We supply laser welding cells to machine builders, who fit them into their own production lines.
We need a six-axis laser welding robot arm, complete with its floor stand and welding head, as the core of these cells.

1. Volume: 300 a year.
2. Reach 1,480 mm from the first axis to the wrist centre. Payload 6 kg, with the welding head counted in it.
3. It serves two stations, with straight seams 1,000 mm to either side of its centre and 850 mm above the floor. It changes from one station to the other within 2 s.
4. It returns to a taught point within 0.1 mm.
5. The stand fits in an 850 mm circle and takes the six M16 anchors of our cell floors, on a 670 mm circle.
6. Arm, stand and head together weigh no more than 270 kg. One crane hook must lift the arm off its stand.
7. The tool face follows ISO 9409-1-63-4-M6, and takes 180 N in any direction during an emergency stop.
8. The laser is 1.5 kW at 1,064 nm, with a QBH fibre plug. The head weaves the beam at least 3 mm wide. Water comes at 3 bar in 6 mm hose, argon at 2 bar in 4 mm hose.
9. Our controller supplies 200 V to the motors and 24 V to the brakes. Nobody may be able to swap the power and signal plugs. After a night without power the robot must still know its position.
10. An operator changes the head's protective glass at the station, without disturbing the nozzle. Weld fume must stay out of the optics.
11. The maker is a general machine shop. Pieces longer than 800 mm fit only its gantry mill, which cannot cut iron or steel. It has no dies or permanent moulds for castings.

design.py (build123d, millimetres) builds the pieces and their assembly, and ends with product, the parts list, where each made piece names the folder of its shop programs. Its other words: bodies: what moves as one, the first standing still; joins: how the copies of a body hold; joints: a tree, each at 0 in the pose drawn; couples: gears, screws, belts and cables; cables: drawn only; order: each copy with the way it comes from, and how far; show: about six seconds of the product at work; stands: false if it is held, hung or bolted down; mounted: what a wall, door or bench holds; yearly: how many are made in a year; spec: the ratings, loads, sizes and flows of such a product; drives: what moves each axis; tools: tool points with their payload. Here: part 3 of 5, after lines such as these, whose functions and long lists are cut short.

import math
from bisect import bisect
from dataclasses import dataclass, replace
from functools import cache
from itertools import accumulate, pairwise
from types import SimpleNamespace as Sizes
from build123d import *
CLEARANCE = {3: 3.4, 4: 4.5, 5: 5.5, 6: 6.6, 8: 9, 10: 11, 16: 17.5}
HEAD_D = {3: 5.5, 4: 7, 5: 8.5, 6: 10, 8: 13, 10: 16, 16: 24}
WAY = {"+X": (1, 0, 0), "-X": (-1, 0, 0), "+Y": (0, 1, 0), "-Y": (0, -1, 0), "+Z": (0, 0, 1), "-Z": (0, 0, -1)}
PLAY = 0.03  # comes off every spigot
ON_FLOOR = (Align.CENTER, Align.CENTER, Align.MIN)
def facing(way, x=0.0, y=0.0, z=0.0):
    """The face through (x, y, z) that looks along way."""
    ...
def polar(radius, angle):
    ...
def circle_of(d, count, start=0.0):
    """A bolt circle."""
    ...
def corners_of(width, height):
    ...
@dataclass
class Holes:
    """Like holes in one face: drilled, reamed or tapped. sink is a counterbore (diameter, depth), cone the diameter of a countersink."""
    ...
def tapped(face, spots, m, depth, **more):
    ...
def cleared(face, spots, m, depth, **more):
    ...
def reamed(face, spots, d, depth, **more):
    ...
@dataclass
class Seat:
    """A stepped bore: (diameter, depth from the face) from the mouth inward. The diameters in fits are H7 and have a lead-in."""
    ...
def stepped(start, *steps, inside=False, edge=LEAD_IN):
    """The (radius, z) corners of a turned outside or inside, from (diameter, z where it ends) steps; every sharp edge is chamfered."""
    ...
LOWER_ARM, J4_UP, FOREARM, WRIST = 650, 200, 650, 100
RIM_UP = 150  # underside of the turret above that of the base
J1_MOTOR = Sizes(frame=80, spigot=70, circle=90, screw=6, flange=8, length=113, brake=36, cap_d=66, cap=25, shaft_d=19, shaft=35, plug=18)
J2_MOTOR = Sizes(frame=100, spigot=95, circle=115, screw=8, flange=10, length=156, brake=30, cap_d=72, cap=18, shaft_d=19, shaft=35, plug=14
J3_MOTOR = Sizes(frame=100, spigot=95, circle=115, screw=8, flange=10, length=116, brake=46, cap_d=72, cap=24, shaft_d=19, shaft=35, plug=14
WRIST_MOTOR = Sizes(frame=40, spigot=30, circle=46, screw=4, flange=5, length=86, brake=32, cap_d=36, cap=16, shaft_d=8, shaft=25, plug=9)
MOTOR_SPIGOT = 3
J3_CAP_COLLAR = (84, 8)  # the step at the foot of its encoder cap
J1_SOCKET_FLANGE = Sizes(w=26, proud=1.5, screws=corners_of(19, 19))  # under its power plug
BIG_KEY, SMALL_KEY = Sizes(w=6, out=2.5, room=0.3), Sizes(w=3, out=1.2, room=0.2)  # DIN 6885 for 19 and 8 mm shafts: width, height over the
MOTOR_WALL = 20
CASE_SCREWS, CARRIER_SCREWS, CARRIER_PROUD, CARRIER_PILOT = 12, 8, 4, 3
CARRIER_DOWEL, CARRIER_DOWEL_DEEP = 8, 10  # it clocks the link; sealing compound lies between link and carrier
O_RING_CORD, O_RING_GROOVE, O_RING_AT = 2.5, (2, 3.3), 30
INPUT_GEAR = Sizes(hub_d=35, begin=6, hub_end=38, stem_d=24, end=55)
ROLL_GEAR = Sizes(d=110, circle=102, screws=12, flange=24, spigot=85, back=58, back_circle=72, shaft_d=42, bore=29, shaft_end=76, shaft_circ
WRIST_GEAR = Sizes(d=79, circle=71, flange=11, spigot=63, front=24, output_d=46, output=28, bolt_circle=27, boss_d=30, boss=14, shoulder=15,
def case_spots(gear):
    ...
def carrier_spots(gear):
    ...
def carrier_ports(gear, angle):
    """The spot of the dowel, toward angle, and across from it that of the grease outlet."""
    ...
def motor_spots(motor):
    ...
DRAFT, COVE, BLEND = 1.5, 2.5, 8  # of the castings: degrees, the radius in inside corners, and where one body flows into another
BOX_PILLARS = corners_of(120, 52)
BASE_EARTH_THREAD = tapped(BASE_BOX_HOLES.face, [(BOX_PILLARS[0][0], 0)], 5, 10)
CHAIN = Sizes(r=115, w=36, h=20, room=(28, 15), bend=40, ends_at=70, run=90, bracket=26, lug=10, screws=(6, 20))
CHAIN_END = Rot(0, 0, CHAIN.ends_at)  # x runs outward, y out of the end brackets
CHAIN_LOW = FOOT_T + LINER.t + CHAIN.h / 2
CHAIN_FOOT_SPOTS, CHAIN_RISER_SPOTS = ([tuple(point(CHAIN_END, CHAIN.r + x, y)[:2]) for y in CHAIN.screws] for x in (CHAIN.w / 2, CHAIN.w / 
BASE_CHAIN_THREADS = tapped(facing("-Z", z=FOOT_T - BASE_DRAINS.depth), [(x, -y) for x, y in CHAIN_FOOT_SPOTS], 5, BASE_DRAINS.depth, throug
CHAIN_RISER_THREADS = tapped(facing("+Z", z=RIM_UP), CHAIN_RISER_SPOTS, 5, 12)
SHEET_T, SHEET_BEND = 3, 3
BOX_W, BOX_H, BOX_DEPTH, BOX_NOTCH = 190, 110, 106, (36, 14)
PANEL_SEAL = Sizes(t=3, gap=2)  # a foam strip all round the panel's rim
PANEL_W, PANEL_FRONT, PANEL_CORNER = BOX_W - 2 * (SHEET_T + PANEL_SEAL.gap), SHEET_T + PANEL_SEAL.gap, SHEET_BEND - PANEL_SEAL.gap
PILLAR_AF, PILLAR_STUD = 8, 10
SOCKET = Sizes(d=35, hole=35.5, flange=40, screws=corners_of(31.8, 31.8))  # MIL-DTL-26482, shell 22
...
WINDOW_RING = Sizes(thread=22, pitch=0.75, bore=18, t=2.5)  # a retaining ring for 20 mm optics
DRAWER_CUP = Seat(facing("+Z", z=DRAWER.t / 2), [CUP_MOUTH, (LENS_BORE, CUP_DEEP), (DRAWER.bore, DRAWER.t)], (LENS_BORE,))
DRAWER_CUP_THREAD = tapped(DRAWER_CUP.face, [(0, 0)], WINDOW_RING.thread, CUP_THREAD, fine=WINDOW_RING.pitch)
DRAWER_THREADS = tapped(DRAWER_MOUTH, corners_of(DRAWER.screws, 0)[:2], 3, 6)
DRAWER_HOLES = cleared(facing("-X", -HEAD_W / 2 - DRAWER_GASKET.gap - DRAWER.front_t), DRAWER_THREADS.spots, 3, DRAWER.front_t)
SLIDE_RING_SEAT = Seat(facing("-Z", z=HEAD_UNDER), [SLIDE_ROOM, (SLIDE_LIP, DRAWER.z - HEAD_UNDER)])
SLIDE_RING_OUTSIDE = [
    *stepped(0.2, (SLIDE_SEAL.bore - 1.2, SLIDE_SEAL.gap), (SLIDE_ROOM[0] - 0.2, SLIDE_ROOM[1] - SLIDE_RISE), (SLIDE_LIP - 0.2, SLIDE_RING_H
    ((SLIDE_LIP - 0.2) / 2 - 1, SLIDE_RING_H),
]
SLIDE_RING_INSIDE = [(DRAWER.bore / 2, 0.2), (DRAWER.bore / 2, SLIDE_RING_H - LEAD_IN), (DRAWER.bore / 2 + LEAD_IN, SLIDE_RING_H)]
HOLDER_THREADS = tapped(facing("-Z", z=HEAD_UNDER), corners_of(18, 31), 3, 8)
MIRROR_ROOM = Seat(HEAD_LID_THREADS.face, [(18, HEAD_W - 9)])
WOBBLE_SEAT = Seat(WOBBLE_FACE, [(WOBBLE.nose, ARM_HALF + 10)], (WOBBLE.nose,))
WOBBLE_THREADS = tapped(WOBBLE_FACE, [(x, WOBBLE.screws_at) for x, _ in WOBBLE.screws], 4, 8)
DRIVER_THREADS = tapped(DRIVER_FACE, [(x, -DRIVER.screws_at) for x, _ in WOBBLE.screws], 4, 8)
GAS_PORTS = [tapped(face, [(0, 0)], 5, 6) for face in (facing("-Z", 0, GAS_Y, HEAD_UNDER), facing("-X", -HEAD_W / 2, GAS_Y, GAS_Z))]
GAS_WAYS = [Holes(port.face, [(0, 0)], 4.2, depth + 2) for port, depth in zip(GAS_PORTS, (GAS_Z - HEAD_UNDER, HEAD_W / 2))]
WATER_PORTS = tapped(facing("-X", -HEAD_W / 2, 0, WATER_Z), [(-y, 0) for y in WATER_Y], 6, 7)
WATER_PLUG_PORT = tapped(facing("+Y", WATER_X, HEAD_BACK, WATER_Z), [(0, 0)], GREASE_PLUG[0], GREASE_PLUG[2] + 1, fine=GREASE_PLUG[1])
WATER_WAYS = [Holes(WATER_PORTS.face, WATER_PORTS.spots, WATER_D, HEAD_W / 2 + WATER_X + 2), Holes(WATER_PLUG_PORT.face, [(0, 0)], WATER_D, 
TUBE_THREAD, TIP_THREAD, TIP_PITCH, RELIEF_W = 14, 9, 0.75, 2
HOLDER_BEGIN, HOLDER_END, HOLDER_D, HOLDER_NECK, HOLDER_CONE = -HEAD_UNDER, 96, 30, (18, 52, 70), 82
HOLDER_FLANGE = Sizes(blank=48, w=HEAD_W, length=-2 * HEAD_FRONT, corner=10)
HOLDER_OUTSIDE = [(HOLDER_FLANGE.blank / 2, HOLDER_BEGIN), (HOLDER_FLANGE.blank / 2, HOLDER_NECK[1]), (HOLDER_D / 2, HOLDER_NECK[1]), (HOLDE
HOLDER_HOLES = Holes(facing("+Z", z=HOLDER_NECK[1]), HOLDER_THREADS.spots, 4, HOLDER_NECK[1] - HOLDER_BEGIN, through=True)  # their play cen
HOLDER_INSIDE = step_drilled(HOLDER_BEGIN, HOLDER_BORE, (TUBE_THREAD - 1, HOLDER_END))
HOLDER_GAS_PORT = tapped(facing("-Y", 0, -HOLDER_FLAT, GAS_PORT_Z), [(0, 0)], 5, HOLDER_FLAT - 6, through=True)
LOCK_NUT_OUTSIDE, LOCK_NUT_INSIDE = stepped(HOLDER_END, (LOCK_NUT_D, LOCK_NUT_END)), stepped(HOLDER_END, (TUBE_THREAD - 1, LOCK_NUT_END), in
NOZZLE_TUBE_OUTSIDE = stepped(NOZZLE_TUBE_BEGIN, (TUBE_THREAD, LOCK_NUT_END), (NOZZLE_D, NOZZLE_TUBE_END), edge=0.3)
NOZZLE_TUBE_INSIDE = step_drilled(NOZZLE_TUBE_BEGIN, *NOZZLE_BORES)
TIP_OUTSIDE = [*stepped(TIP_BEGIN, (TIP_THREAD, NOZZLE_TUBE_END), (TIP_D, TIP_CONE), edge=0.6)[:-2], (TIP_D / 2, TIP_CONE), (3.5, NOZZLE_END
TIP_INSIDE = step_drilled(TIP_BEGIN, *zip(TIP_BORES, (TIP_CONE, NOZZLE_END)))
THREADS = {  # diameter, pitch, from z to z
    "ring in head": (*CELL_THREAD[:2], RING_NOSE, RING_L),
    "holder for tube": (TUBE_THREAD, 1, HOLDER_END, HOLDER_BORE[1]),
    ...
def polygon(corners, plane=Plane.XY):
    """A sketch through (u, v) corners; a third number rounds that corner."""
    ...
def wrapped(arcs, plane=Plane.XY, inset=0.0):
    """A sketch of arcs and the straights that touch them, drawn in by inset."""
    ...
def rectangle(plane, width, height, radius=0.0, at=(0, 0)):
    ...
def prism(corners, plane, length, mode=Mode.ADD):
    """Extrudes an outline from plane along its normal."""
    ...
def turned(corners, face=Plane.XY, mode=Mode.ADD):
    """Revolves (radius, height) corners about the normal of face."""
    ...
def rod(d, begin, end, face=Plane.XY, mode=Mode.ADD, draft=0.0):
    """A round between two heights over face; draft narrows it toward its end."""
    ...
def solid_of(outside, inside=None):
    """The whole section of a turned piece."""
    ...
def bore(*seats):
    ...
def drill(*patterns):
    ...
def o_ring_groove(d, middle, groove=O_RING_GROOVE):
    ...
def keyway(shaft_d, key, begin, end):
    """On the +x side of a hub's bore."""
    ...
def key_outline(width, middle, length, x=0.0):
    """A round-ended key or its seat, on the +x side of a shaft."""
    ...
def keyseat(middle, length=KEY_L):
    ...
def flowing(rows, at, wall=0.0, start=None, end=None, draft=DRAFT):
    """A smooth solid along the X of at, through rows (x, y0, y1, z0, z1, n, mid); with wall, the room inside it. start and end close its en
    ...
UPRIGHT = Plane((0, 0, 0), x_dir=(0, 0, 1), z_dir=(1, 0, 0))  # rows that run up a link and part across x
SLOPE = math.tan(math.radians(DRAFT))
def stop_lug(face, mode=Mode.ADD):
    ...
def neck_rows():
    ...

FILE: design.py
@cache
def elbow_skin():
    edge, lobe_front = BARREL_R - SLOPE * BARREL_HALF, (LOBE_R - PINION_AT[0], LOBE_FRONT, J4_UP)
    with BuildPart() as part:
        turned([(0, -BARREL_HALF), (edge, -BARREL_HALF), (BARREL_R, 0), (edge, BARREL_HALF), (0, BARREL_HALF)], facing("+X"))
        add(flowing(neck_rows(), UPRIGHT))
        fillet(part.edges(Select.NEW), BLEND)
        rod(2 * ROLL_R, ROLL_FRONT - ROLL_BACK, 0, facing("+Y", 0, ROLL_BACK, J4_UP - ROLL_DROP))
        fillet(part.edges(Select.NEW), BLEND)
        add(split(extrude(wrapped(GEAR_CASE, GEAR_FACE, 0.5), ROLL_FRONT - ROLL_BACK, dir=GEAR_FACE.z_dir, mode=Mode.PRIVATE), Plane(lobe_front, z_dir=(-SLOPE, 1, 0)), mode=Mode.PRIVATE))
        rod(HATCH.d + 4, -HATCH.x + 2, 0, HATCH_SEAT.face, draft=DRAFT)
        rod(POD.d + 4.6, POD.x, 0, POD_HOLES.face, draft=1)
        for front, back, half, top in FEEDER_PADS:
            extrude(rectangle(facing("+X", 0, (front + back) / 2, J4_UP + top - 20), back - front, 40, 3), half, both=True, taper=DRAFT)
        extrude(rectangle(facing("+X", 0, EYE_PAD.y, J4_UP + EYE_PAD.top - 12), 2 * EYE_PAD.half + 2, 24, 2), EYE_PAD.half, both=True, taper=DRAFT)
        extrude(rectangle(facing("+X", 0, ELBOW_LUG.y, ELBOW_LUG.z), ELBOW_LUG.length, ELBOW_LUG.h, 4), ELBOW_LUG.half, both=True, taper=DRAFT)
        for lug, length in ((ELBOW_STOP, 40), (ELBOW_PAD, 12)):
            root = Plane((lug.near, 0, 0), x_dir=(0, *polar(1, lug.angle)), z_dir=WAY["-X"])
            extrude(rectangle(root, length, lug.w, 5, (lug.reach - length / 2, 0)), lug.near - lug.far, taper=DRAFT)
    return part.part


@cache
def elbow_room():
    """The hollow neck with the hatch, the pod and the window into the cup."""
    angle, x, d = CUP_WINDOW
    with BuildPart() as part:
        add(flowing(neck_rows()[1:], UPRIGHT, ELBOW_WALL))
        rod(2 * BARREL_R + 2, -BARREL_HALF, BARREL_HALF, facing("+X"), Mode.SUBTRACT)
        rod(HATCH.d - 4, -HATCH_SEAT.steps[0][1], 0, HATCH_SEAT.face, Mode.SUBTRACT)
        rod(HATCH.well - 5, -20, 1, HATCH_SEAT.face)
        rod(POD.well, POD.x + 22, 1, POD_HOLES.face)
        rod(ROLL_SEAT.steps[0][0] + 2 * ELBOW_WALL, -90, 30, GEAR_FACE, Mode.SUBTRACT)
        rod(d, CUP_D / 2 - 8, BARREL_R + 14, Plane((x, 0, 0), x_dir=(1, 0, 0), z_dir=(0, *polar(1, angle))))
    return part.part


def make_elbow_housing():
    with BuildPart() as part:
        add(elbow_skin())
        add(elbow_room(), mode=Mode.SUBTRACT)
        bore(J3_SEATS.motor, J3_SEATS.gear, ROLL_SEAT, HATCH_SEAT, *GEAR_ROOMS)
        drill(J3_SEATS.motor_holes, J3_SEATS.case_holes, J3_SEATS.grease_holes, POD_HOLES, POD_OUTLET)
        drill(ROLL_CASE_HOLES, GEAR_CASE_HOLES, GEAR_CASE_DOWELS, *GEAR_CASE_PORTS, *FEEDER_HOLES, EYE_THREAD, *ELBOW_MARKS)
    return part.part


def cowl_body(wall=0.0):
    """The cowl's outside, or with wall the room in it."""
    last_z, last_arcs = COWL_ROWS[-1]
    with BuildPart() as part:
        loft([wrapped(arcs, Plane.XY.offset(z), wall * 1.1) for z, arcs in COWL_ROWS])
        loft([wrapped(last_arcs, Plane.XY.offset(last_z + back * (1 - wall / COWL_DOME[-1][0])), wall * 1.1 + inset) for back, inset in [(0, 0), *COWL_DOME]])
        for way in (1, -1):
            split(bisect_by=Plane((0, COWL_PARTING, last_z + COWL_DOME[-1][0] - 0.1), z_dir=(0, way * SLOPE, 1)), keep=Keep.BOTTOM)
    return part.part


def cowl_window():
    x, low, high, back = COWL_WINDOW
    with BuildPart() as part:
        extrude(rectangle(facing("-X", x, (low + high) / 2, back / 2 - 10), high - low, back + 20, 9), 40)
    return part.part


@cache
def cowl_shell():
    """The cowl as cast, with a boss for each screw."""
    with BuildPart() as room:
        add(cowl_body(COWL_WALL))
        for u, v in COWL_SPOTS:
            outward = Plane((u, v, 0), x_dir=(u, v, 0), z_dir=(0, 0, 1))
            extrude(rectangle(outward, 30, 16, 7.5, (7, 0)), 70, mode=Mode.SUBTRACT)
    with BuildPart() as part:
        add(cowl_body())
        add(room.part, mode=Mode.SUBTRACT)
        add(cowl_window(), mode=Mode.SUBTRACT)
    return part.part


def cowl_slot():
    x, y, _ = COWL_INLET.face.origin
    with BuildSketch() as sketch:
        with Locations((x, y)):
            SlotCenterToCenter(34, COWL_SLOT_W)
    return sketch.sketch


def make_cowl():
    with BuildPart() as part:
        add(cowl_shell())
        drill(COWL_HOLES, COWL_INLET)
        extrude(cowl_slot(), COWL_INLET.face.origin.Z - 5, mode=Mode.SUBTRACT)
    return part.part


# ---------------------------------------------------------------- forearm


def forearm_slab(begin, end, inset_begin, inset_end, mode=Mode.ADD):
    """The arched outline between two planes across x."""
    loft([wrapped(FOREARM_OUTLINE, Plane.YZ.offset(x), inset) for x, inset in ((begin, inset_begin), (end, inset_end))], ruled=True, mode=mode)


@cache
def forearm_skin():
    """Solid between the arms, as its pattern has it."""
    front, back, outer, top = ARCH_LUG
    (tip_y, _), *_, (_, lip_z) = SHOVEL
    with BuildPart() as root:
        rod(2 * ROLL_R - 2, tip_y + 1 - FOREARM_ROOT, 0, facing("+Y", 0, FOREARM_ROOT, -ROLL_DROP))
        extrude(polygon([*SHOVEL, (tip_y, lip_z)], Plane.YZ), SIDE_X, both=True, taper=-DRAFT, mode=Mode.SUBTRACT)
    with BuildPart() as part:
        for way in (1, -1):
            forearm_slab(0, way * RIM_X, 0, RIM_DRAFT)
        add(root.part)
        extrude(rectangle(facing("+X", 0, (front + back) / 2, top - 9), back - front + 2, 20, 3), outer, both=True, taper=1)
    return part.part


@cache
def forearm_gap():
    """What lies between the arms: open ahead of the arch, and a trough under it."""
    with BuildPart() as part:
        prism([(-FORK_X, BRIDGE_UNDER, 6), (-FORK_X, TROUGH_Z - FORK_X, FORK_X - 1), (FORK_X, TROUGH_Z - FORK_X, FORK_X - 1), (FORK_X, BRIDGE_UNDER, 6)], facing("+Y"), FOREARM_ROOT - ROOT_WALL)
        prism([(-70, -70), (BRIDGE_FRONT + 40, -70), (BRIDGE_FRONT + 40, BRIDGE_UNDER - 1), (BRIDGE_FRONT, BRIDGE_UNDER - 1, 10), (BRIDGE_FRONT, 110), (-70, 110)], Plane.YZ.offset(-FORK_X), 2 * FORK_X)
    return part.part


def belt_room(floor, mouth, bosses_from):
    """The pocket inside the rim of an arm or a cover, round the screws' bosses."""
    with BuildPart() as part:
        forearm_slab(floor, mouth, RIM_W + 1, RIM_W)
        for y, z in RIM_SCREWS:
            rod(2 * SCREW_BOSS_R + 2, floor, mouth, facing("+X", 0, y, z), Mode.SUBTRACT, bosses_from)
        fillet(part.faces().sort_by(Axis.X)[0 if floor < mouth else -1].edges(), COVE)
    return part.part


@cache
def forearm_rooms():
    """Both belt pockets and the tunnels between them."""
    with BuildPart() as part:
        for way in (1, -1):
            add(belt_room(way * WEB_X, way * (RIM_X + 4), 2))
            for front, back, low, high, corner in TUNNELS:
                mouth = facing("+X" if way < 0 else "-X", way * (WEB_X + 0.5), (front + back) / 2, (low + high) / 2)
                extrude(rectangle(mouth, back - front, high - low, corner), WEB_X + 0.5, taper=DRAFT)
            front, back, low, high, corner = TUNNELS[0]
            extrude(rectangle(facing("+X" if way > 0 else "-X", way * (WEB_X + 0.5), (front + back) / 2, (low + high) / 2), back - front, high - low, corner), RIM_X + 3 - WEB_X, taper=-DRAFT)
    return part.part


def plate_seat(side):
    """The milled face on which a motor plate slides."""
    (u, _), = on_side(side, [(motor_y(side), 0)])
    return rectangle(SIDES[side].offset(SEAT_X), MOTOR_PLATE.w + 8, MOTOR_PLATE.above + MOTOR_PLATE.below + 2, 5, (u, MOTOR_Z + (MOTOR_PLATE.above - MOTOR_PLATE.below) / 2))


def make_forearm():
    with BuildPart() as part:
        add(forearm_skin())
        add(forearm_gap(), mode=Mode.SUBTRACT)
        add(forearm_rooms(), mode=Mode.SUBTRACT)
        bore(FOREARM_SEAT, *NOSE_SEATS.values())
        for side in SIDES:
            extrude(plate_seat(side), RIM_X - SEAT_X, mode=Mode.SUBTRACT)
            drill(RIM_HOLES[side], NOSE_HOLES[side], PLATE_HOLES[side])
        drill(FOREARM_ROLL_HOLES, FOREARM_DOWEL_HOLE, FOREARM_TUBE_HOLE, FOREARM_TOOLING, FOREARM_CABLE_HOLES, ARCH_LUG_HOLES, *FOREARM_MARKS)
    return part.part


@cache
def cover_shell():
    """The left cover as cast."""
    widest = wrapped(FOREARM_OUTLINE, Plane.YZ.offset(SIDE_X - SIDE_WALL), RIM_DRAFT - 0.3)
    with BuildPart() as part:
        extrude(widest, SIDE_WALL, taper=2 * DRAFT)
        fillet(part.faces().sort_by(Axis.X)[-1].edges(), SIDE_WALL - 0.5)
        extrude(widest, RIM_X + SIDE_WALL - SIDE_X, taper=DRAFT)
        add(belt_room(SIDE_X - SIDE_WALL, RIM_X - 4, 2), mode=Mode.SUBTRACT)
    return part.part


def cover_slot():
    y, z, length, width = SIDE_SLOT
    return rectangle(facing("+X", RIM_X, y, z), width, length, 4.5)


def pulley_relief(y, z, d):
    with BuildSketch(facing("+X", SIDE_X - SIDE_WALL, y, z)) as sketch:
        Circle(d / 2)
    return sketch.sketch


def make_left_cover():
    with BuildPart() as part:
        add(cover_shell())
        for relief in PULLEY_RELIEFS:
            extrude(pulley_relief(*relief), PULLEY_RELIEF, mode=Mode.SUBTRACT)
        extrude(cover_slot(), SIDE_X - RIM_X, mode=Mode.SUBTRACT)
        drill(SIDE_HOLES["left"], SIDE_VENTS["left"], SIDE_DIMPLES["left"])
    return part.part


def make_right_cover():
    with BuildPart() as part:
        mirror(make_left_cover(), Plane.YZ)
    return part.part


# ---------------------------------------------------------------- sheet pieces


def folded(corners, plane, length, thickness):
    """A strip folded round the corners of its outside; it turns left at each."""
    inside = []
    for k, corner in enumerate(corners):
        ways = [(Vector(b) - Vector(a)).normalized() for a, b in pairwise(corners[max(k - 1, 0) : k + 2])]
        inside.append((corner[0] - thickness * sum(w.Y for w in ways), corner[1] + thickness * sum(w.X for w in ways)))
    bent = lambda line, radius: [line[0], *((*corner, radius) for corner in line[1:-1]), line[-1]]
    prism(bent(corners, 2 * thickness) + bent(inside, thickness)[::-1], plane, length)


def make_connector_box():
    """Front and sides."""
    half = BOX_W / 2
    with BuildPart() as part:
        folded([(-half, BOX_DEPTH), (-half, 0), (half, 0), (half, BOX_DEPTH)], Plane.XZ.offset(-BOX_H / 2), BOX_H, SHEET_T)
        with Locations((0, -BOX_H / 2, BOX_DEPTH)):
            Box(BOX_W, 2 * BOX_NOTCH[1], 2 * BOX_NOTCH[0], mode=Mode.SUBTRACT)
        rod(GRIP_D, 0, SHEET_T, facing("+Z", *BOX_GRIP_AT), Mode.SUBTRACT)
        drill(cleared(facing("+Z", z=SHEET_T), BOX_PILLARS + BASE_EARTH_THREAD.spots, 5, SHEET_T))
    return part.part


def panel_fold(wider=0.0):
    """Top, back and bottom, so much wider all round their rim."""
    top, bottom, front = PANEL_TOP, BOX_NOTCH[1] - BOX_H / 2, PANEL_FRONT - wider
    with BuildPart() as part:
        folded([(top, front), (top, BOX_DEPTH), (bottom, BOX_DEPTH), (bottom, front)], Plane.YZ.offset(-PANEL_W / 2 - wider), PANEL_W + 2 * wider, SHEET_T)
        fillet(part.edges().filter_by(Axis.Y).group_by(Axis.Z)[0], PANEL_CORNER + wider)
    return part.part


def make_connector_panel():
    back = SOCKET_HOLES.face
    with BuildPart() as part:
        add(panel_fold())
        extrude(rectangle(BOX_LID_THREADS.face, *BOX_LID.window), -SHEET_T, mode=Mode.SUBTRACT)
        drill(cleared(back, BOX_PILLARS, 5, SHEET_T), SOCKET_HOLES, PANEL_EARTH_THREAD, STANDOFF_HOLES, BOX_LID_THREADS)
        drill(*(Holes(back, [spot], socket.hole, SHEET_T, through=True) for socket, spot in PANEL_SOCKETS))
    return part.part


def box_lid_outline():
    return rectangle(Plane.XY, BOX_LID.w, BOX_LID.length, SHEET_BEND, (0, BOX_DEPTH - BOX_LID.length / 2 - BOX_LID.middle))


def make_box_lid():
    with BuildPart() as part:
        extrude(box_lid_outline(), SHEET_T)
        drill(BOX_LID_HOLES, LID_EARTH_THREAD, BATTERY_THREADS)
    return part.part


def make_lid_gasket():
    """Closed-cell EPDM."""
    with BuildPart() as part:
        with BuildSketch():
            RectangleRounded(PANEL_W, LID_GASKET.length, SHEET_BEND)
            RectangleRounded(*BOX_LID.window, mode=Mode.SUBTRACT)
            with Locations(*BOX_LID.screws):
                Circle(BOX_LID_HOLES.d / 2, mode=Mode.SUBTRACT)
        extrude(amount=LID_GASKET.t)
    return part.part


def make_battery_board():
    with BuildPart() as part:
        extrude(rectangle(Plane.XY, *BOARD_SIZE), BOARD_T)
        drill(Holes(facing("+Z", z=BOARD_T), BOARD_HOLES, 3.2, BOARD_T, through=True))
    return part.part


def round_lid(lid, opening=0):
    with BuildPart() as part:
        with BuildSketch():
            Circle(lid.d / 2)
            with Locations(*circle_of(lid.circle, 4, 45)):
                Circle(CLEARANCE[4] / 2, mode=Mode.SUBTRACT)
            if opening:
                Circle(opening / 2, mode=Mode.SUBTRACT)
        extrude(amount=LID_T)
    return part.part


def make_hub_lid():
    return round_lid(HUB_LID)


def make_top_lid():
    return round_lid(TOP_LID)


def make_cable_lid():
    """Two of these close round the grommet once the harness is through the window with its plugs."""
    with BuildPart() as part:
        add(round_lid(CABLE_LID, CABLE_LID.grommet))
        split(bisect_by=facing("+Y", y=0.2))
    return part.part


def make_pod_lid():
    """A round lid with two tails: one hooks under the pod as a hose guide, the other stands out and holds the harness."""
    (width, drop, reach, back), anchor = POD_GUIDE, POD_ANCHOR
    grip = facing("+X", -anchor.back, 0, anchor.grip)
    with BuildPart() as part:
        Cylinder(POD.d / 2, SHEET_T, align=ON_FLOOR)
        folded([(0, SHEET_T), (-drop, SHEET_T), (-drop, -reach), (back - drop, -reach)], Plane.YZ.offset(-width / 2), width, SHEET_T)
        folded([(-anchor.back, anchor.reach), (-anchor.back, 0), (0, 0)], Plane.XZ.offset(-anchor.w / 2), anchor.w, SHEET_T)
        rod(CABLE_LID.grommet, 0, SHEET_T, grip, Mode.SUBTRACT)
        extrude(rectangle(grip, anchor.slot, anchor.w, at=(0, anchor.w / 2)), SHEET_T, mode=Mode.SUBTRACT)
        drill(cleared(POD_SOCKET_THREADS.face, POD_HOLES.spots, 4, SHEET_T), Holes(POD_SOCKET_THREADS.face, [(0, 0)], SOCKET.hole, SHEET_T, through=True), POD_SOCKET_THREADS, POD_EARTH_THREAD)
    return part.part


def make_motor_plate():
    """Carries a wrist motor; its slots tension the belt."""
    with BuildPart() as part:
        with BuildSketch():
            with Locations((0, (MOTOR_PLATE.above - MOTOR_PLATE.below) / 2)):
                RectangleRounded(MOTOR_PLATE.w, MOTOR_PLATE.above + MOTOR_PLATE.below, 5)
            Circle(WRIST_MOTOR.spigot / 2 + 0.15, mode=Mode.SUBTRACT)
            with Locations(*MOTOR_PLATE.slots):
                SlotOverall(*MOTOR_PLATE.slot, mode=Mode.SUBTRACT)
        extrude(amount=MOTOR_PLATE.t)
        drill(MOTOR_PLATE_THREADS)
    return part.part


# ---------------------------------------------------------------- J4 drive


def lathed(outside, inside=None, *patterns):
    """A turned piece with its holes."""
    with BuildPart() as part:
        turned(solid_of(outside, inside))
        drill(*patterns)
    return part.part


def cut_teeth(teeth, width):
    """Involute teeth at 20 degrees; a tooth stands on +x."""
    pitch_r = SPUR_MODULE * teeth / 2
    base_r, radii = pitch_r * math.cos(math.radians(20)), [pitch_r + SPUR_MODULE * k for k in (-1.25, 0, 1.2)]
    involute = lambda r: math.tan(angle := math.acos(base_r / r)) - angle
    half_gap = lambda r: math.degrees((math.pi * SPUR_MODULE / 4 + BACKLASH / 2) / pitch_r + involute(r) - involute(pitch_r))
    left, right = ([polar(r, way * half_gap(r)) for r in radii] for way in (1, -1))
    with BuildPart() as gap:
        with BuildSketch():
            with BuildLine():
                ThreePointArc(*left)
                ThreePointArc(*right)
                Line(left[0], right[0])
                Line(left[-1], right[-1])
            make_face()
        extrude(amount=width, dir=(0, 0, 1))
    with PolarLocations(0, teeth, 180 / teeth):
        add(gap.part, mode=Mode.SUBTRACT)


def make_roll_wheel():
    with BuildPart() as part:
        add(lathed(WHEEL_OUTSIDE, WHEEL_INSIDE, WHEEL_HOLES))
        cut_teeth(WHEEL_TEETH, WHEEL_W)
    return part.part


def make_roll_pinion():
    with BuildPart() as part:
        add(lathed(PINION_OUTSIDE, PINION_INSIDE, PINION_THREAD))
        keyway(WRIST_MOTOR.shaft_d, SMALL_KEY, 0, PINION_W + PINION_HUB[1])
        cut_teeth(PINION_TEETH, PINION_W)
    return part.part


def make_gear_cover():
    with BuildPart() as part:
        extrude(wrapped(GEAR_CASE), COVER_T)
        bore(COVER_MOTOR_SEAT, COVER_SEAL_SEAT)
        drill(COVER_HOLES, COVER_COWL_HOLES, COVER_DOWEL_HOLES, COVER_MOTOR_HOLES)
    return part.part


def make_gear_gasket():
    """Oil-proof gasket card."""
    with BuildPart() as part:
        with BuildSketch():
            add(wrapped(GEAR_CASE))
            for at, radius in zip(((0, 0), PINION_AT), GEAR_ROOM_R):
                with Locations(at):
                    Circle(radius, mode=Mode.SUBTRACT)
            with Locations(*GEAR_CASE_HOLES.spots, *COVER_DOWELS):
                Circle(CLEARANCE[4] / 2, mode=Mode.SUBTRACT)
        extrude(amount=GEAR_GASKET_T)
    return part.part


def make_cable_tube():
    with BuildPart() as part:
        add(lathed(TUBE_OUTSIDE, TUBE_INSIDE, TUBE_DOWEL_HOLE))
        o_ring_groove(TUBE_COLLAR[0], COLLAR_RING_AT)
    return part.part


def make_hatch_plug():
    with BuildPart() as part:
        add(lathed(HATCH_OUTSIDE))
        o_ring_groove(HATCH.well, HATCH.ring_at)
    return part.part


# ---------------------------------------------------------------- wrist


def groove_r(teeth):
    """Radius to the centre of a groove's round floor."""
    return pulley_r(teeth) - GROOVE.depth + GROOVE.floor_r


def pulley_arcs(teeth):
    """Tip, floor and tip of each groove; one lies on +x."""
    tip_r = pulley_r(teeth) - GROOVE.tip_r
    half = math.degrees(math.asin(GROOVE.tips / 2 / tip_r))
    groove = ((tip_r, -half, GROOVE.tip_r), (groove_r(teeth), 0, -GROOVE.floor_r), (tip_r, half, GROOVE.tip_r))
    return [(*polar(at, 360 * k / teeth + angle), radius) for k in range(teeth) for at, angle, radius in groove]


def pulley(teeth):
    """One flange; the two pulleys of a belt have theirs on opposite sides."""
    with BuildPart() as part:
        add(lathed(pulley_outside(teeth), PULLEY_INSIDE))
        with BuildSketch(Plane.XY.offset(PULLEY_FLANGE)):
            Circle(pulley_r(teeth) + 1)
            add(wrapped(pulley_arcs(teeth)), mode=Mode.SUBTRACT)
        extrude(amount=PULLEY_W, mode=Mode.SUBTRACT)
        drill(pulley_thread(teeth))
        keyway(WRIST_MOTOR.shaft_d, SMALL_KEY, 0, PULLEY_W)
    return part.part


def make_small_pulley():
    return pulley(SMALL_TEETH)


def make_large_pulley():
    return pulley(LARGE_TEETH)


def make_trunnion():
    return lathed(TRUNNION_OUTSIDE, TRUNNION_INSIDE, TRUNNION_HOLES)

def make_cross_shaft():
    with BuildPart() as part:
        add(lathed(CROSS_OUTSIDE))
        for middle in CROSS_KEYS:
            keyseat(middle)
    return part.part


def wrist_side():
    """The body as its sides see it: round behind, and flaring to the full diameter ahead."""
    return wrapped([(0, 0, WRIST_BACK_R), (-WRIST_FRONT - 6, WRIST_D / 2 - 3, 6), (-WRIST_FRONT - 6, 3 - WRIST_D / 2, 6)], Plane.YZ)


def wrist_panel(side):
    ahead, length, height, depth = WRIST_PANEL
    return rectangle(SIDES[side].offset(WRIST_HALF - depth), length, height, 3.5, on_side(side, [(-ahead, 0)])[0])


def make_wrist_body():
    with BuildPart() as part:
        rod(WRIST_D, -WRIST_BACK_R - 1, WRIST_FRONT, facing("-Y"))
        extrude(wrist_side(), WRIST_HALF, both=True, mode=Mode.INTERSECT)
        extrude(wrist_panel("left"), WRIST_PANEL[3], mode=Mode.SUBTRACT)
        bore(WRIST_J5_SEAT, WRIST_ROOM, WRIST_J6_SEAT)
        drill(WRIST_J5_HOLES, WRIST_J5_DOWEL, WRIST_J5_CENTRE, WRIST_J6_HOLES, *WRIST_PORTS)
    return part.part


def make_wrist_cap():
    return lathed(CAP_OUTSIDE, CAP_INSIDE, CAP_HOLES, *CAP_MARKS)


def make_tool_flange():
    return lathed(FLANGE_OUTSIDE, FLANGE_INSIDE, FLANGE_OUTPUT_HOLES, FLANGE_OUTPUT_DOWEL, FLANGE_THREADS, FLANGE_DOWEL_HOLE, FLANGE_MARK)


# ---------------------------------------------------------------- tool


def make_tool_stem():
    return lathed(STEM_OUTSIDE, STEM_INSIDE, STEM_FLANGE_HOLES, STEM_DOWEL_HOLE, STEM_THREADS, STEM_END_DOWEL)


def make_tool_spacer():
    return lathed(SPACER_OUTSIDE, SPACER_INSIDE, SPACER_HOLES, SPACER_WEB_DOWEL, SPACER_THREADS, SPACER_END_DOWEL)


def bracket_outline():
    """A round cap that runs down into a fork."""
    with BuildSketch(Plane.XY.offset(SPACER_END)) as sketch:
        Circle(BRACKET_R)
        Rectangle(2 * BRACKET_R, BRACKET_DROP, align=(Align.CENTER, Align.MAX))
        with Locations((0, SLIDE_Y[0])):
            RectangleRounded(SLIDE_W, BRACKET_DROP, 5.5, align=(Align.CENTER, Align.MAX), mode=Mode.SUBTRACT)
        fillet(sketch.vertices().group_by(Axis.Y)[0], 2)
    return sketch.sketch


def make_head_bracket():
    with BuildPart() as part:
        extrude(bracket_outline(), BRACKET_T)
        chamfer(part.faces().sort_by(Axis.Z)[-1].edges(), BRACKET_CHAMFER)
        length, size = BRACKET_BEVEL
        with BuildSketch(facing("+Z", 0, SLIDE_Y[0] - 1, SPACER_END + BRACKET_T)):
            SlotCenterToCenter(length, 2 * (size + 1))
        extrude(amount=-size - 0.5, taper=45, mode=Mode.SUBTRACT)
        bore(BRACKET_SEAT)
        drill(BRACKET_HOLES, BRACKET_DOWEL_HOLE, BRACKET_CLAMP_HOLES, *CHEEK_HOLES, CHEEK_DOWEL_HOLES)
    return part.part


def slide_outline():
    """A tongue in the fork, and a foot as wide as the bracket."""
    (top, bottom), tongue = SLIDE_Y, SLIDE_W / 2 - PLAY
    half = [(BRACKET_R, bottom, 3), (BRACKET_R, SLIDE_SHOULDER, 2), (tongue, SLIDE_SHOULDER, 3.2), (tongue, top, 6)]
    return polygon([*half, *((-x, y, r) for x, y, r in half[::-1])], Plane.XY.offset(SLIDE_BACK))


def make_head_slide():
    with BuildPart() as part:
        extrude(slide_outline(), SLIDE_T)
        drill(SLIDE_HOLES, SLIDE_SADDLE_DOWELS, *SLIDE_THREADS, SLIDE_DOWEL_HOLES)
    return part.part


def sink_cell(cell):
    bore(cell.seat)
    rod(cell.thread.d, -cell.thread.depth, 0, cell.thread.face, Mode.SUBTRACT)


def drawer_way():
    return rectangle(DRAWER_MOUTH, DRAWER.w + 2 * DRAWER.play, DRAWER.t + DRAWER.play, DRAWER.corner)


def head_panel():
    return rectangle(facing("-Y", 0, HEAD_FRONT, HEAD_PANEL.z), HEAD_PANEL.w, HEAD_PANEL.h, 3.5)


def make_head_body():
    with BuildPart() as part:
        prism(HEAD_OUTLINE, Plane.YZ.offset(-HEAD_W / 2), HEAD_W)
        extrude(drawer_way(), -HEAD_W / 2 - DRAWER.end, mode=Mode.SUBTRACT)
        extrude(head_panel(), -HEAD_PANEL.depth, mode=Mode.SUBTRACT)
        with BuildSketch(MIRROR_ROOM.face):
            Circle(HEAD_RING_D / 2)
            Circle(HEAD_RING_D / 2 - HEAD_RING.groove[1], mode=Mode.SUBTRACT)
        extrude(amount=-HEAD_RING.groove[0], mode=Mode.SUBTRACT)
        bore(MIRROR_ROOM, WOBBLE_SEAT, ARM_CELL, SLIDE_RING_SEAT)
        sink_cell(FOCUS_CELL)
        drill(FIBRE_BORE, *GAS_PORTS, *GAS_WAYS, WATER_PORTS, WATER_PLUG_PORT, *WATER_WAYS)
        drill(HEAD_LID_THREADS, SADDLE_THREADS, SADDLE_DOWEL_HOLES, COLLIMATOR_THREADS, WOBBLE_THREADS, DRIVER_THREADS, DRAWER_THREADS, HOLDER_THREADS)
    return part.part


def make_head_lid():
    with BuildPart() as part:
        prism(HEAD_LID, Plane.XY, HEAD_LID_T)
        drill(cleared(facing("+Z", z=HEAD_LID_T), HEAD_LID_THREADS.spots, 3, HEAD_LID_T))
    return part.part


def collimator_outline():
    return rectangle(Plane.XY, COLLIMATOR_W, COLLIMATOR_W, 6)


def collimator_spigot():
    with BuildSketch() as sketch:
        Circle((COLLIMATOR_SPIGOT[0] - PLAY) / 2)
    return sketch.sketch


def make_collimator():
    with BuildPart() as part:
        extrude(collimator_outline(), COLLIMATOR_L)
        extrude(collimator_spigot(), -COLLIMATOR_SPIGOT[1])
        sink_cell(COLLIMATOR_CELL)
        drill(COLLIMATOR_HOLES, SOCKET_LOCK_THREADS)
    return part.part


def make_collimator_spacer():
    return lathed(*COLLIMATOR_SPACER)


def make_lens_ring():
    width, depth = RING_SLOT
    with BuildPart() as part:
        add(lathed(RING_OUTSIDE, RING_INSIDE))
        extrude(rectangle(Plane.XY.offset(RING_L - depth), width, 2 * LENS_D), depth, mode=Mode.SUBTRACT)
    return part.part


def drawer_tongue():
    return rectangle(facing("+X", DRAWER.end), DRAWER.w, DRAWER.t, DRAWER.corner)


def drawer_front():
    return rectangle(DRAWER_HOLES.face, *DRAWER.front)


def make_window_drawer():
    with BuildPart() as part:
        extrude(drawer_tongue(), DRAWER_HOLES.face.origin.X - DRAWER.end)
        chamfer(part.faces().sort_by(Axis.X)[-1].edges(), DRAWER.nose)
        extrude(drawer_front(), -DRAWER.front_t)
        sink_cell(Sizes(seat=DRAWER_CUP, thread=DRAWER_CUP_THREAD))
        drill(DRAWER_HOLES)
    return part.part


def make_drawer_gasket():
    with BuildPart() as part:
        with BuildSketch():
            RectangleRounded(*DRAWER.front)
            RectangleRounded(DRAWER.w, DRAWER.t, DRAWER.corner, mode=Mode.SUBTRACT)
            with Locations(*DRAWER_HOLES.spots):
                Circle(DRAWER_HOLES.d / 2, mode=Mode.SUBTRACT)
        extrude(amount=DRAWER_GASKET.t)
    return part.part


def make_slide_ring():
    return lathed(SLIDE_RING_OUTSIDE, SLIDE_RING_INSIDE)


def relief_d(thread):
    return thread[0] - 1.5 * thread[1]


def thread_ends(male=None, female=None):
    """The relief behind a male thread, and a female thread at its major diameter."""
    if male:
        r, end = relief_d(male) / 2, male[3]
        turned([(r, end), (male[0], end), (male[0], end + RELIEF_W), (r, end + RELIEF_W)], mode=Mode.SUBTRACT)
    if female:
        rod(female[0], female[3], female[2], mode=Mode.SUBTRACT)


def holder_outline():
    return rectangle(Plane.XY.offset(HOLDER_BEGIN), HOLDER_FLANGE.w, HOLDER_FLANGE.length, HOLDER_FLANGE.corner)


def make_nozzle_holder():
    neck_d, begin, end = HOLDER_NECK
    with BuildPart() as part:
        add(lathed(HOLDER_OUTSIDE, HOLDER_INSIDE, HOLDER_GAS_PORT, HOLDER_HOLES))
        extrude(holder_outline(), HOLDER_END - HOLDER_BEGIN, mode=Mode.INTERSECT)
        turned([(neck_d / 2, begin), (HOLDER_D, begin), (HOLDER_D, end), (neck_d / 2, end)], mode=Mode.SUBTRACT)
        extrude(rectangle(HOLDER_GAS_PORT.face, HOLDER_D, HOLDER_CONE - end), 2, mode=Mode.SUBTRACT)
        thread_ends(female=THREADS["holder for tube"])
    return part.part


def make_nozzle_tube():
    with BuildPart() as part:
        add(lathed(NOZZLE_TUBE_OUTSIDE, NOZZLE_TUBE_INSIDE))
        thread_ends(female=THREADS["tube for tip"])
    return part.part


def make_lock_nut():
    with BuildPart() as part:
        add(lathed(LOCK_NUT_OUTSIDE, LOCK_NUT_INSIDE))
        thread_ends(female=THREADS["nut for tube"])
    return part.part


def make_nozzle_tip():
    with BuildPart() as part:
        add(lathed(TIP_OUTSIDE, TIP_INSIDE))
        thread_ends(THREADS["tip in tube"])
    return part.part


# ---------------------------------------------------------------- bought: servo motors; the flange lies on z = 0, the shaft points down, the plugs are on +x


def motor_block(motor, begin, end):
    """A length of the motor's square body, with its corners cleared for the screws and its sides fluted."""
    notch = polar(motor.circle / 2, 45)[0] - HEAD_D[motor.screw] / 2 - 1
    with BuildSketch(Plane.XY.offset(begin)) as sketch:
        Rectangle(motor.frame, motor.frame)
        with Locations(*corners_of(2 * notch + motor.frame, 2 * notch + motor.frame)):
            RectangleRounded(motor.frame, motor.frame, motor.screw, mode=Mode.SUBTRACT)
        with Locations(*corners_of(motor.frame, 0.4 * motor.frame), *corners_of(0.4 * motor.frame, motor.frame)):
            Circle(motor.frame / 40, mode=Mode.SUBTRACT)
    extrude(sketch.sketch, end - begin)


def lead_ends(motor):
    """Where the power lead (with the brake's cores) and the encoder lead leave their angled plugs, toward the flange."""
    out, side = motor.frame / 2 + motor.plug / 2 + 1, motor.plug / 2 + 0.5
    return (out, -side, motor.length - motor.brake / 2 - motor.plug), (out, side, motor.length + motor.cap / 2 - motor.plug)


def angled_plug(motor, end, root):
    x, y, z = end
    rod(motor.plug, root, x + motor.plug / 2, facing("+X", 0, y, z + motor.plug))
    rod(motor.plug - 2, z, z + motor.plug, facing("+Z", x, y))


def motor_stator(motor):
    end, drum = motor.length - motor.brake, motor.frame / 2
    with BuildPart() as part:
        extrude(rectangle(Plane.XY, motor.frame, motor.frame, motor.screw), motor.flange)
        motor_block(motor, motor.flange, end)
        turned(solid_of(stepped(-MOTOR_SPIGOT, (motor.spigot - PLAY, 1))))
        if motor is WRIST_MOTOR:
            with Locations(*(facing("+X", drum, y, 2 * motor.flange) for y in (-4, 4))):
                add(fastener("ISO7380", 3, 4))  # the heads of its side screws
        rod(motor.shaft_d + 0.1, -MOTOR_SPIGOT, end, mode=Mode.SUBTRACT)
        rod(drum + 1, motor.flange + 2, end - 6, mode=Mode.SUBTRACT)
        drill(cleared(facing("+Z", z=motor.flange), motor_spots(motor), motor.screw, motor.flange))
    return part.part


def motor_brake(motor):
    begin = motor.length - motor.brake
    with BuildPart() as part:
        motor_block(motor, begin, motor.length)
        angled_plug(motor, lead_ends(motor)[0], motor.frame / 3)
        if motor is J1_MOTOR:
            _, y, z = lead_ends(motor)[0]
            flange = facing("+X", motor.frame / 2 + J1_SOCKET_FLANGE.proud, y, z + motor.plug)
            extrude(rectangle(flange, J1_SOCKET_FLANGE.w, J1_SOCKET_FLANGE.w, 3), -5)
            with Locations(flange), Locations(*J1_SOCKET_FLANGE.screws):
                add(fastener("ISO7380", 3, 4))  # the heads of the socket's screws
        if motor is not WRIST_MOTOR:
            with Locations(*((u, v, motor.length) for u, v in corners_of(0.84 * motor.frame, 0.52 * motor.frame))):
                add(fastener("ISO7380", 4, 4))  # the heads of its tie screws
        rod(motor.shaft_d + 0.1, begin, motor.length, mode=Mode.SUBTRACT)
        rod(0.6 * motor.frame + 1, begin + 7.7, begin + 12.3, mode=Mode.SUBTRACT)
    return part.part


def motor_encoder(motor):
    end = motor.length + motor.cap
    with BuildPart() as part:
        turned([(0, motor.length), (motor.cap_d / 2, motor.length), (motor.cap_d / 2, end, 3), (0, end)])
        angled_plug(motor, lead_ends(motor)[1], motor.cap_d / 3)
        if motor is J3_MOTOR:
            turned(solid_of(stepped(motor.length, (J3_CAP_COLLAR[0], motor.length + J3_CAP_COLLAR[1]), edge=1)))
        if motor in (J2_MOTOR, J3_MOTOR):
            with Locations(*((u, v, end) for u, v in circle_of(motor.cap_d - 14, 3))):
                add(fastener("ISO7380", 3, 4))  # the heads of the cap's screws
        rod(motor.cap_d / 2 + 2, motor.length, motor.length + 8, mode=Mode.SUBTRACT)
    return part.part


def shaft_thread(motor):
    return tapped(facing("-Z", z=-motor.shaft), [(0, 0)], 6, 13)


def shaft_key(shaft_d, key, begin, length):
    extrude(key_outline(key.w - PLAY / 3, begin + length / 2, length), shaft_d / 2 + key.out)


def motor_rotor(motor):
    """Shaft, magnets, brake disc and code disc. The small shafts have a keyseat, the big ones a key and a tapped end."""
    brake = motor.length - motor.brake
    with BuildPart() as part:
        turned(solid_of(stepped(-motor.shaft, (motor.shaft_d - PLAY / 3, motor.length + 5))))
        rod(motor.frame / 2, motor.flange + 2.3, brake - 6.3)
        rod(0.6 * motor.frame, brake + 8, brake + 12)
        rod(motor.cap_d / 2, motor.length + 4, motor.length + 6)
        if motor is WRIST_MOTOR:
            keyseat(MOTOR_KEY_AT, MOTOR_KEY_L)
        else:
            shaft_key(motor.shaft_d, BIG_KEY, 3 - motor.shaft, 22)
            drill(shaft_thread(motor))
    return part.part


# ---------------------------------------------------------------- bought: reducers


def cycloid_waist(gear):
    """From where to where the pin ring and its two angular contact bearings hold the carrier."""
    return -MOTOR_WALL - 14, CARRIER_PROUD + 12 - gear.output


def cycloid_case(gear):
    back, front = cycloid_waist(gear)
    nose = CARRIER_PROUD - gear.output
    with BuildPart() as part:
        outside = stepped(nose, (gear.spigot, -gear.seat - gear.flange), (gear.d, -gear.seat), (gear.spigot - PLAY, -MOTOR_WALL - 2))
        turned(solid_of(outside, stepped(nose, (gear.carrier + 0.1, front), (gear.carrier - 8, back), (gear.carrier + 0.1, -MOTOR_WALL - 2), inside=True, edge=0)))
        o_ring_groove(gear.spigot, -O_RING_AT)
        drill(cleared(facing("+Z", z=-gear.seat), case_spots(gear), gear.screw, gear.flange))
    return part.part


def carrier_threads(gear):
    return tapped(facing("-Z", z=-gear.output), carrier_spots(gear), gear.bolt, 2 * gear.bolt)


def cycloid_carrier(gear):
    """Its grease passage ends in front of the discs, which aren't drawn."""
    back, front = cycloid_waist(gear)
    face, (dowel_spot, outlet_spot) = carrier_threads(gear).face, carrier_ports(gear, -90)
    with BuildPart() as part:
        turned(solid_of(stepped(-gear.output, (gear.carrier - PLAY, front - 0.05), (gear.carrier - 8.1, back + 0.05), (gear.carrier - PLAY, -MOTOR_WALL - 3))))
        bore(Seat(facing("+Z"), [(INPUT_GEAR.hub_d + 3, INPUT_GEAR.hub_end + 2), (INPUT_GEAR.stem_d + 1, INPUT_GEAR.end + 9)]))
        drill(carrier_threads(gear), reamed(face, [dowel_spot], CARRIER_DOWEL, CARRIER_DOWEL_DEEP + 1), Holes(face, [outlet_spot], 6, gear.output + front))
    return part.part


@cache
def input_gear():
    """Sold with the reducer and bored for the motor's keyed shaft; its hub runs in the lip seal."""
    motor = J1_MOTOR
    with BuildPart() as part:
        turned(solid_of(stepped(-INPUT_GEAR.end, (INPUT_GEAR.stem_d, -INPUT_GEAR.hub_end), (INPUT_GEAR.hub_d, 1 - INPUT_GEAR.begin))))
        bore(Seat(facing("+Z", z=1 - INPUT_GEAR.begin), [(motor.shaft_d, motor.shaft + 1 - INPUT_GEAR.begin), (CLEARANCE[6], INPUT_GEAR.end)], (motor.shaft_d,)))
        keyway(motor.shaft_d, BIG_KEY, -motor.shaft, 0)
    return part.part


ROLL_ROLLERS = (12, 20)  # the crossed roller bearing
ROLL_BACK_THREADS = tapped(facing("+Z", z=ROLL_GEAR.back), ROLL_CASE_HOLES.spots, 4, 8)
ROLL_SHAFT_THREADS = tapped(facing("+Z", z=ROLL_GEAR.shaft_end), WHEEL_HOLES.spots, 3, 7)


def roll_flexspline():
    """Output: the flexspline's flange with the outer ring of the bearing."""
    low, high = ROLL_ROLLERS
    gear = ROLL_GEAR
    inside = stepped(0, (gear.shaft_d + 0.1, 5), (gear.spigot + 0.1, low), (gear.spigot + 8, high), (gear.spigot + 0.1, gear.flange), inside=True, edge=0)
    dowel = reamed(facing("-Z"), [(u, -v) for u, v in FOREARM_DOWEL_HOLE.spots], 4, 7)
    return lathed(stepped(0, (gear.d - PLAY, gear.flange)), inside, cleared(facing("+Z", z=gear.flange), FOREARM_ROLL_HOLES.spots, 4, gear.flange), dowel)


def roll_circular_spline():
    low, high = ROLL_ROLLERS
    gear = ROLL_GEAR
    outside = stepped(5.5, (gear.spigot - PLAY, low + 0.05), (gear.spigot + 7.9, high - 0.05), (gear.spigot - PLAY, gear.back))
    with BuildPart() as part:
        add(lathed(outside, stepped(5.5, (61, 30), (gear.shaft_d + 0.1, gear.back), inside=True, edge=0), ROLL_BACK_THREADS))
        o_ring_groove(gear.spigot, ROLL_RING_AT)
    return part.part

def roll_generator():
    gear = ROLL_GEAR
    outside = stepped(0.5, (gear.shaft_d - PLAY, 5.1), (60, 29.9), (gear.shaft_d - PLAY, gear.shaft_end), edge=0.3)
    return lathed(outside, stepped(0.5, (gear.bore, gear.shaft_end), inside=True), ROLL_SHAFT_THREADS)


WRIST_ROLLERS = (13, 20)
WRIST_OUTPUT_THREADS = tapped(facing("+Z", z=WRIST_GEAR.output), OUTPUT_SPOTS, 5, 12)
WRIST_OUTPUT_DOWEL = reamed(WRIST_OUTPUT_THREADS.face, [(OUTPUT_DOWEL_AT, 0)], 4, 6)
WRIST_OUTPUT_CENTRE = reamed(WRIST_OUTPUT_THREADS.face, [(0, 0)], CENTRE_PIN.d, CENTRE_PIN.head + 1)


@cache
def wrist_gear_case():
    low, high = WRIST_ROLLERS
    gear = WRIST_GEAR
    outside = stepped(-gear.boss, (gear.boss_d, -gear.flange), (gear.d - PLAY, 0), (gear.spigot - PLAY, gear.front))
    inside = stepped(-gear.boss, (SHOULDER_D + 0.1, -8), (gear.output_d + 0.1, low), (gear.output_d + 8, high), (gear.output_d + 0.1, gear.front), inside=True, edge=0)
    return lathed(outside, inside, cleared(facing("+Z"), UNIT_SPOTS, 4, gear.flange))


@cache
def wrist_gear_output():
    low, high = WRIST_ROLLERS
    gear = WRIST_GEAR
    with BuildPart() as part:
        add(lathed(stepped(-7, (gear.output_d - PLAY, low + 0.05), (gear.output_d + 7.9, high - 0.05), (gear.output_d - PLAY, gear.output)), None, WRIST_OUTPUT_THREADS, WRIST_OUTPUT_DOWEL, WRIST_OUTPUT_CENTRE))
        rod(gear.output_d - 3, -7, 4, mode=Mode.SUBTRACT)
    return part.part


@cache
def wrist_gear_generator():
    gear, d = WRIST_GEAR, WRIST_MOTOR.shaft_d
    with BuildPart() as part:
        turned(solid_of(stepped(-gear.shaft_end, (d - PLAY / 3, -gear.shoulder), (SHOULDER_D, -7.9), (gear.output_d - 4, 3.9), edge=0.3)))
        keyseat(-gear.key_at)
    return part.part


MITRE_THREAD = tapped(facing("+X", MITRE.hub_d / 2, 0, MITRE.screw_at), [(0, 0)], 4, MITRE.hub_d / 2 - 3, through=True)
MITRE_GAP = [(-1.25, 1.15), (-0.6, 1.3), (0, 1.72), (0.5, 2.2), (1.3, 3.15)]  # height over the pitch cone and width, in modules


@cache
def mitre_gear():
    """Straight mitre gear with a long hub; the apex of its cone is the origin, and a gap lies on +x."""
    r, slant = MITRE.module * MITRE.teeth / 2, MITRE.module * math.sqrt(0.5)
    inner = 1 - MITRE.face * math.sqrt(0.5) / r
    on_cone = lambda height, scale=1.0: ((r + height * slant) * scale, (r - height * slant) * scale)
    hub, bore_r = MITRE.hub_d / 2, WRIST_MOTOR.shaft_d / 2
    with BuildPart() as gap:
        for scale in (inner - 0.1, 1.1):
            x, z = on_cone(0, scale)
            with BuildSketch(Plane((x, 0, z), x_dir=(0, 1, 0), z_dir=(-1, 0, -1))):
                Polygon(*((way * w * scale / 2, h * scale) for way in (1, -1) for h, w in MITRE_GAP[::way]), align=None)
        loft(ruled=True)
    with BuildPart() as part:
        toe = on_cone(-1.6, inner)
        turned([(bore_r, toe[1]), toe, on_cone(1, inner), on_cone(1), (hub, 2 * r - hub), (hub, MITRE.back - 1), (SHOULDER_D / 2 + 0.5, MITRE.back - 1), (SHOULDER_D / 2 + 0.5, MITRE.back), (bore_r, MITRE.back)])
        with PolarLocations(0, MITRE.teeth):
            add(gap.part, mode=Mode.SUBTRACT)
        drill(MITRE_THREAD)
        keyway(WRIST_MOTOR.shaft_d, SMALL_KEY, 0, MITRE.back)
    return part.part


def belt(side):
    """Drawn without its teeth, round the pulley on the J5 axis and that of the motor."""
    arcs = [(0, 0, pulley_r(DRIVEN_TEETH[side])), (motor_y(side), MOTOR_Z, pulley_r(SMALL_TEETH))]
    with BuildPart() as part:
        extrude(wrapped(arcs, inset=-BELT_BACK), BELT_W / 2, both=True)
        extrude(wrapped(arcs, inset=-0.02), BELT_W / 2, both=True, mode=Mode.SUBTRACT)
    return part.part


# ---------------------------------------------------------------- bought: bearings, seals, fittings, optics


def ring(bore_d, d, width, edge=0.3):
    return lathed(stepped(0, (d, width), edge=edge), stepped(0, (bore_d, width), inside=True, edge=edge))


def bearing_ring(bearing, inner):
    split_d = bearing.bore + 0.32 * (bearing.d - bearing.bore)
    return ring(bearing.bore, split_d, bearing.width, 0.2) if inner else ring(split_d + 0.1, bearing.d, bearing.width, 0.2)


def lip_seal(seal):
    r, outer, w = seal.bore / 2, seal.d / 2, seal.width
    with BuildPart() as part:
        turned([(r, w / 4), (r + 1, w / 4), (r + 1.5, w - 1), (outer - 1.2, w - 1), (outer - 1.2, 0), (outer - 0.4, 0), (outer, 0.6), (outer, w), (r + 0.8, w), (r, w / 2)])
    return part.part


def o_ring_bore(d):
    return d - 2 * O_RING_GROOVE[0]


def o_ring(bore_d, cord):
    with BuildPart() as part:
        Torus((bore_d + cord) / 2, cord / 2)
    return part.part


def buffer(size):
    """A steel core that takes the screws and the thrust; its urethane skin is drawn as one with it."""
    with BuildPart() as part:
        extrude(rectangle(Plane.XY, *size[:2], 4.5), size[2])
        fillet(part.faces().sort_by(Axis.Z)[-1].edges(), 2)
        drill(cleared(facing("+Z", z=size[2]), BUFFER_SPOTS, 8, size[2], sink=(14, size[2] - BUFFER_GRIP)))
    return part.part


def stop_cap():
    width, height, t = J2_BUFFER
    with BuildPart() as part:
        extrude(rectangle(Plane.XY, width, height, 4.5), t)
        fillet(part.faces().sort_by(Axis.Z)[-1].edges(), 2)
        stop_lug(Plane.XY, Mode.SUBTRACT)
        drill(cleared(facing("+Z", z=t), [(0, 0)], 6, t))
    return part.part


def panel_seal():
    with BuildPart() as part:
        add(panel_fold(PANEL_SEAL.t))
        add(panel_fold(), mode=Mode.SUBTRACT)
    return part.part


def parallel_key(length=KEY_L):
    with BuildPart() as part:
        extrude(key_outline(SMALL_KEY.w - PLAY / 3, 0, length - 0.1, KEY_FLOOR), SMALL_KEY.w)
    return part.part


def grommet(d, wall, bores):
    """Split, so that it goes round cables that have their plugs."""
    with BuildPart() as part:
        turned(solid_of(stepped(-2, (1.15 * d, 0), (d + GROMMET_OVER, wall), (1.15 * d, wall + 2))))
        for u, bore_d in bores:
            rod(bore_d, -2, wall + 2, facing("+Z", u), Mode.SUBTRACT)
    return part.part


def chain_run(z):
    """The lower or upper run of the energy chain, with its end bracket and its half of the bend. The links aren't drawn, and each half keeps to its own end as J1 turns."""
    end = Plane(CHAIN_END * facing("+Y", CHAIN.r, 0, z).location)
    turn = Plane(Rot(0, 0, -CHAIN.run) * end.location)
    middle, deck = CHAIN_LOW + CHAIN.bend, Plane(CHAIN_END * Pos(CHAIN.r, CHAIN.bracket / 2, z + CHAIN.h / 2))
    with BuildSketch() as link:
        Rectangle(CHAIN.w, CHAIN.h)
        RectangleRounded(*CHAIN.room, 2, mode=Mode.SUBTRACT)
    with BuildPart() as part:
        extrude(end * link.sketch, CHAIN.bracket)
        revolve(turn * link.sketch, Axis.Z, CHAIN.run)
        revolve(turn * link.sketch, Axis(turn.origin + (0, 0, middle - z), turn.x_dir * (middle - z)), 90)
        if z < middle:
            extrude(rectangle(deck, CHAIN.lug, CHAIN.bracket, at=((CHAIN.room[0] + CHAIN.lug) / 2, 0)), -CHAIN.h)
            drill(cleared(facing("+Z", z=deck.origin.Z), CHAIN_FOOT_SPOTS, BASE_CHAIN_THREADS.d, CHAIN.h))
        else:
            extrude(rectangle(deck, CHAIN.room[0], CHAIN.bracket, at=((CHAIN.w - CHAIN.room[0]) / 2, 0)), RIM_UP - deck.origin.Z)
            drill(CHAIN_RISER_THREADS)
    return part.part


def plug_block():
    with BuildPart() as part:
        extrude(rectangle(Plane.XY, PLUG_BLOCK.w, PLUG_BLOCK.length, 2), PLUG_BLOCK.h)
        for port in PORTS.values():
            rod(PLUGS[port.plug].thread, 0, PORT_L, port.face)
        drill(PLUG_BLOCK_HOLES)
    return part.part


def cable_plug(size):
    """Coupling ring and back shell; the contacts aren't drawn."""
    with BuildPart() as part:
        add(lathed(stepped(PLUG_RING[0], (size.ring, PLUG_RING[1]), (size.back, size.length))))
        rod(size.thread, 0, PORT_L, mode=Mode.SUBTRACT)
    return part.part


def trunk_clamp():
    clamp = TRUNK_CLAMP
    with BuildPart() as part:
        extrude(rectangle(Plane.XY, clamp.t, clamp.end - clamp.begin, 2, (0, (clamp.begin + clamp.end) / 2)), clamp.h)
        for side, d in ARM_TRUNKS:
            rod(d, -clamp.t, clamp.t, facing("+X", 0, clamp.lane + side, clamp.lift), Mode.SUBTRACT)
        drill(cleared(facing("+Z", z=clamp.h), [(0, 0)], 5, clamp.h))
    return part.part


def nut(size):
    with BuildPart() as part:
        with BuildSketch():
            RegularPolygon(size.af / 2, 6, major_radius=False)
            Circle(size.m / 2, mode=Mode.SUBTRACT)
        extrude(amount=size.h)
    return part.part


def round_socket(size):
    """Flanged, keyed circular connector."""
    with BuildPart() as part:
        extrude(rectangle(Plane.XY, size.flange, size.flange, 4), SOCKET_T)
        turned(solid_of(stepped(-SOCKET_INSIDE, (size.d, SOCKET_OUTSIDE))))
        rod(size.d - 4, SOCKET_OUTSIDE - 8, SOCKET_OUTSIDE, mode=Mode.SUBTRACT)
        with Locations((0, size.d / 2 - 2, SOCKET_OUTSIDE - 8)):
            Box(3, 3, 7, align=ON_FLOOR)
        drill(cleared(facing("+Z", z=SOCKET_T), size.screws, 3, SOCKET_T))
    return part.part


def nut_plate_threads(size):
    return tapped(facing("+Z"), size.screws, 3, NUT_PLATE_T, through=True)


def nut_plate(size):
    """Lies behind a socket's flange and takes its screws."""
    with BuildPart() as part:
        extrude(rectangle(Plane.XY, size.flange, size.flange, 4), -NUT_PLATE_T)
        rod(size.hole, -NUT_PLATE_T, 0, mode=Mode.SUBTRACT)
        drill(nut_plate_threads(size))
    return part.part


def eared_box(box, holes):
    with BuildPart() as part:
        extrude(rectangle(Plane.XY, box.w, box.length, 3), box.h)
        extrude(rectangle(Plane.XY, box.w / 2, box.ears, 3), box.ear_t)
        drill(cleared(facing("+Z", z=box.ear_t), holes.spots, holes.d, box.ear_t))
    return part.part


PILLAR_L = BOX_DEPTH - 2 * SHEET_T
PILLAR_THREAD = tapped(facing("+Z", z=PILLAR_L), [(0, 0)], 5, 11)


def pillar():
    with BuildPart() as part:
        with BuildSketch():
            RegularPolygon(PILLAR_AF / 2, 6, major_radius=False)
        extrude(amount=PILLAR_L)
        rod(5, -PILLAR_STUD, 0)
        drill(PILLAR_THREAD)
    return part.part


def standoff():
    return ring(3, STANDOFF_D, STANDOFF_L, 0)


def optic(thickness):
    return lathed(stepped(0, (LENS_D, thickness), edge=0.2))


def window_ring():
    with BuildPart() as part:
        add(ring(WINDOW_RING.bore, WINDOW_RING.thread, WINDOW_RING.t, 0))
        extrude(rectangle(Plane.XY.offset(WINDOW_RING.t), 1, 2 * LENS_D), -0.6, mode=Mode.SUBTRACT)
    return part.part


def wobble_motor():
    """Galvanometer with its mirror, which folds the beam from the fibre down to the nozzle."""
    with BuildPart() as part:
        extrude(rectangle(Plane.XY, WOBBLE.w, WOBBLE.end - WOBBLE.begin, 3, (0, (WOBBLE.begin + WOBBLE.end) / 2)), WOBBLE.h)
        turned(solid_of(stepped(-WOBBLE.nose_l, (WOBBLE.nose - PLAY, 1))))
        o_ring_groove(WOBBLE.nose, WOBBLE.ring_at, HEAD_RING.groove)
        rod(WOBBLE_RING_BORE - 2, -WOBBLE.nose_l, -1, mode=Mode.SUBTRACT)
        with Locations(*(facing("+X", WOBBLE.w / 2, y, WOBBLE.h / 3) for y in WOBBLE.cover_screws)):
            add(fastener("ISO7380", 3, 4))  # the heads of its cover's screws
        width, length, t = MIRROR
        with BuildSketch(Plane(Pos(0, 0, -ARM_HALF) * Rot((90 - FIBRE_TILT) / 2, 0, 0))):
            Ellipse(width / 2, length / 2)
        extrude(amount=t)
        rod(3, -1.8 - ARM_HALF, 0, facing("+Z", 0, -4))
        drill(cleared(facing("+Z", z=WOBBLE.h), WOBBLE_THREADS.spots, 4, WOBBLE.h, sink=(7.5, WOBBLE.h - WOBBLE_GRIP)))
    return part.part


def wobble_driver():
    with BuildPart() as part:
        extrude(rectangle(Plane.XY, DRIVER.w, DRIVER.end - DRIVER.begin, 3, (0, -(DRIVER.begin + DRIVER.end) / 2)), DRIVER.h)
        chamfer(part.faces().sort_by(Axis.Z)[-1].edges(), 2)
        rod(10, DRIVER.end - 1, DRIVER.end + 8, facing("-Y", z=DRIVER.h - 9))
        drill(cleared(facing("+Z", z=DRIVER.h), DRIVER_THREADS.spots, 4, DRIVER.h, sink=(7.5, DRIVER.h - WOBBLE_GRIP)))
    return part.part


def fibre_socket():
    """QBH receptacle; its nose holds the collimator's optics."""
    size = FIBRE_SOCKET
    outside = stepped(-size.nose, (LENS_BORE - PLAY, -size.thread), (CELL_THREAD[0], 0), (28, 5), (24, size.out))
    return lathed(outside, stepped(-size.nose, (12, size.out - size.plug), (size.plug_d, size.out), inside=True))


FITTING_L, HOSE_IN, VALVE_PORT = 12, 10, 12
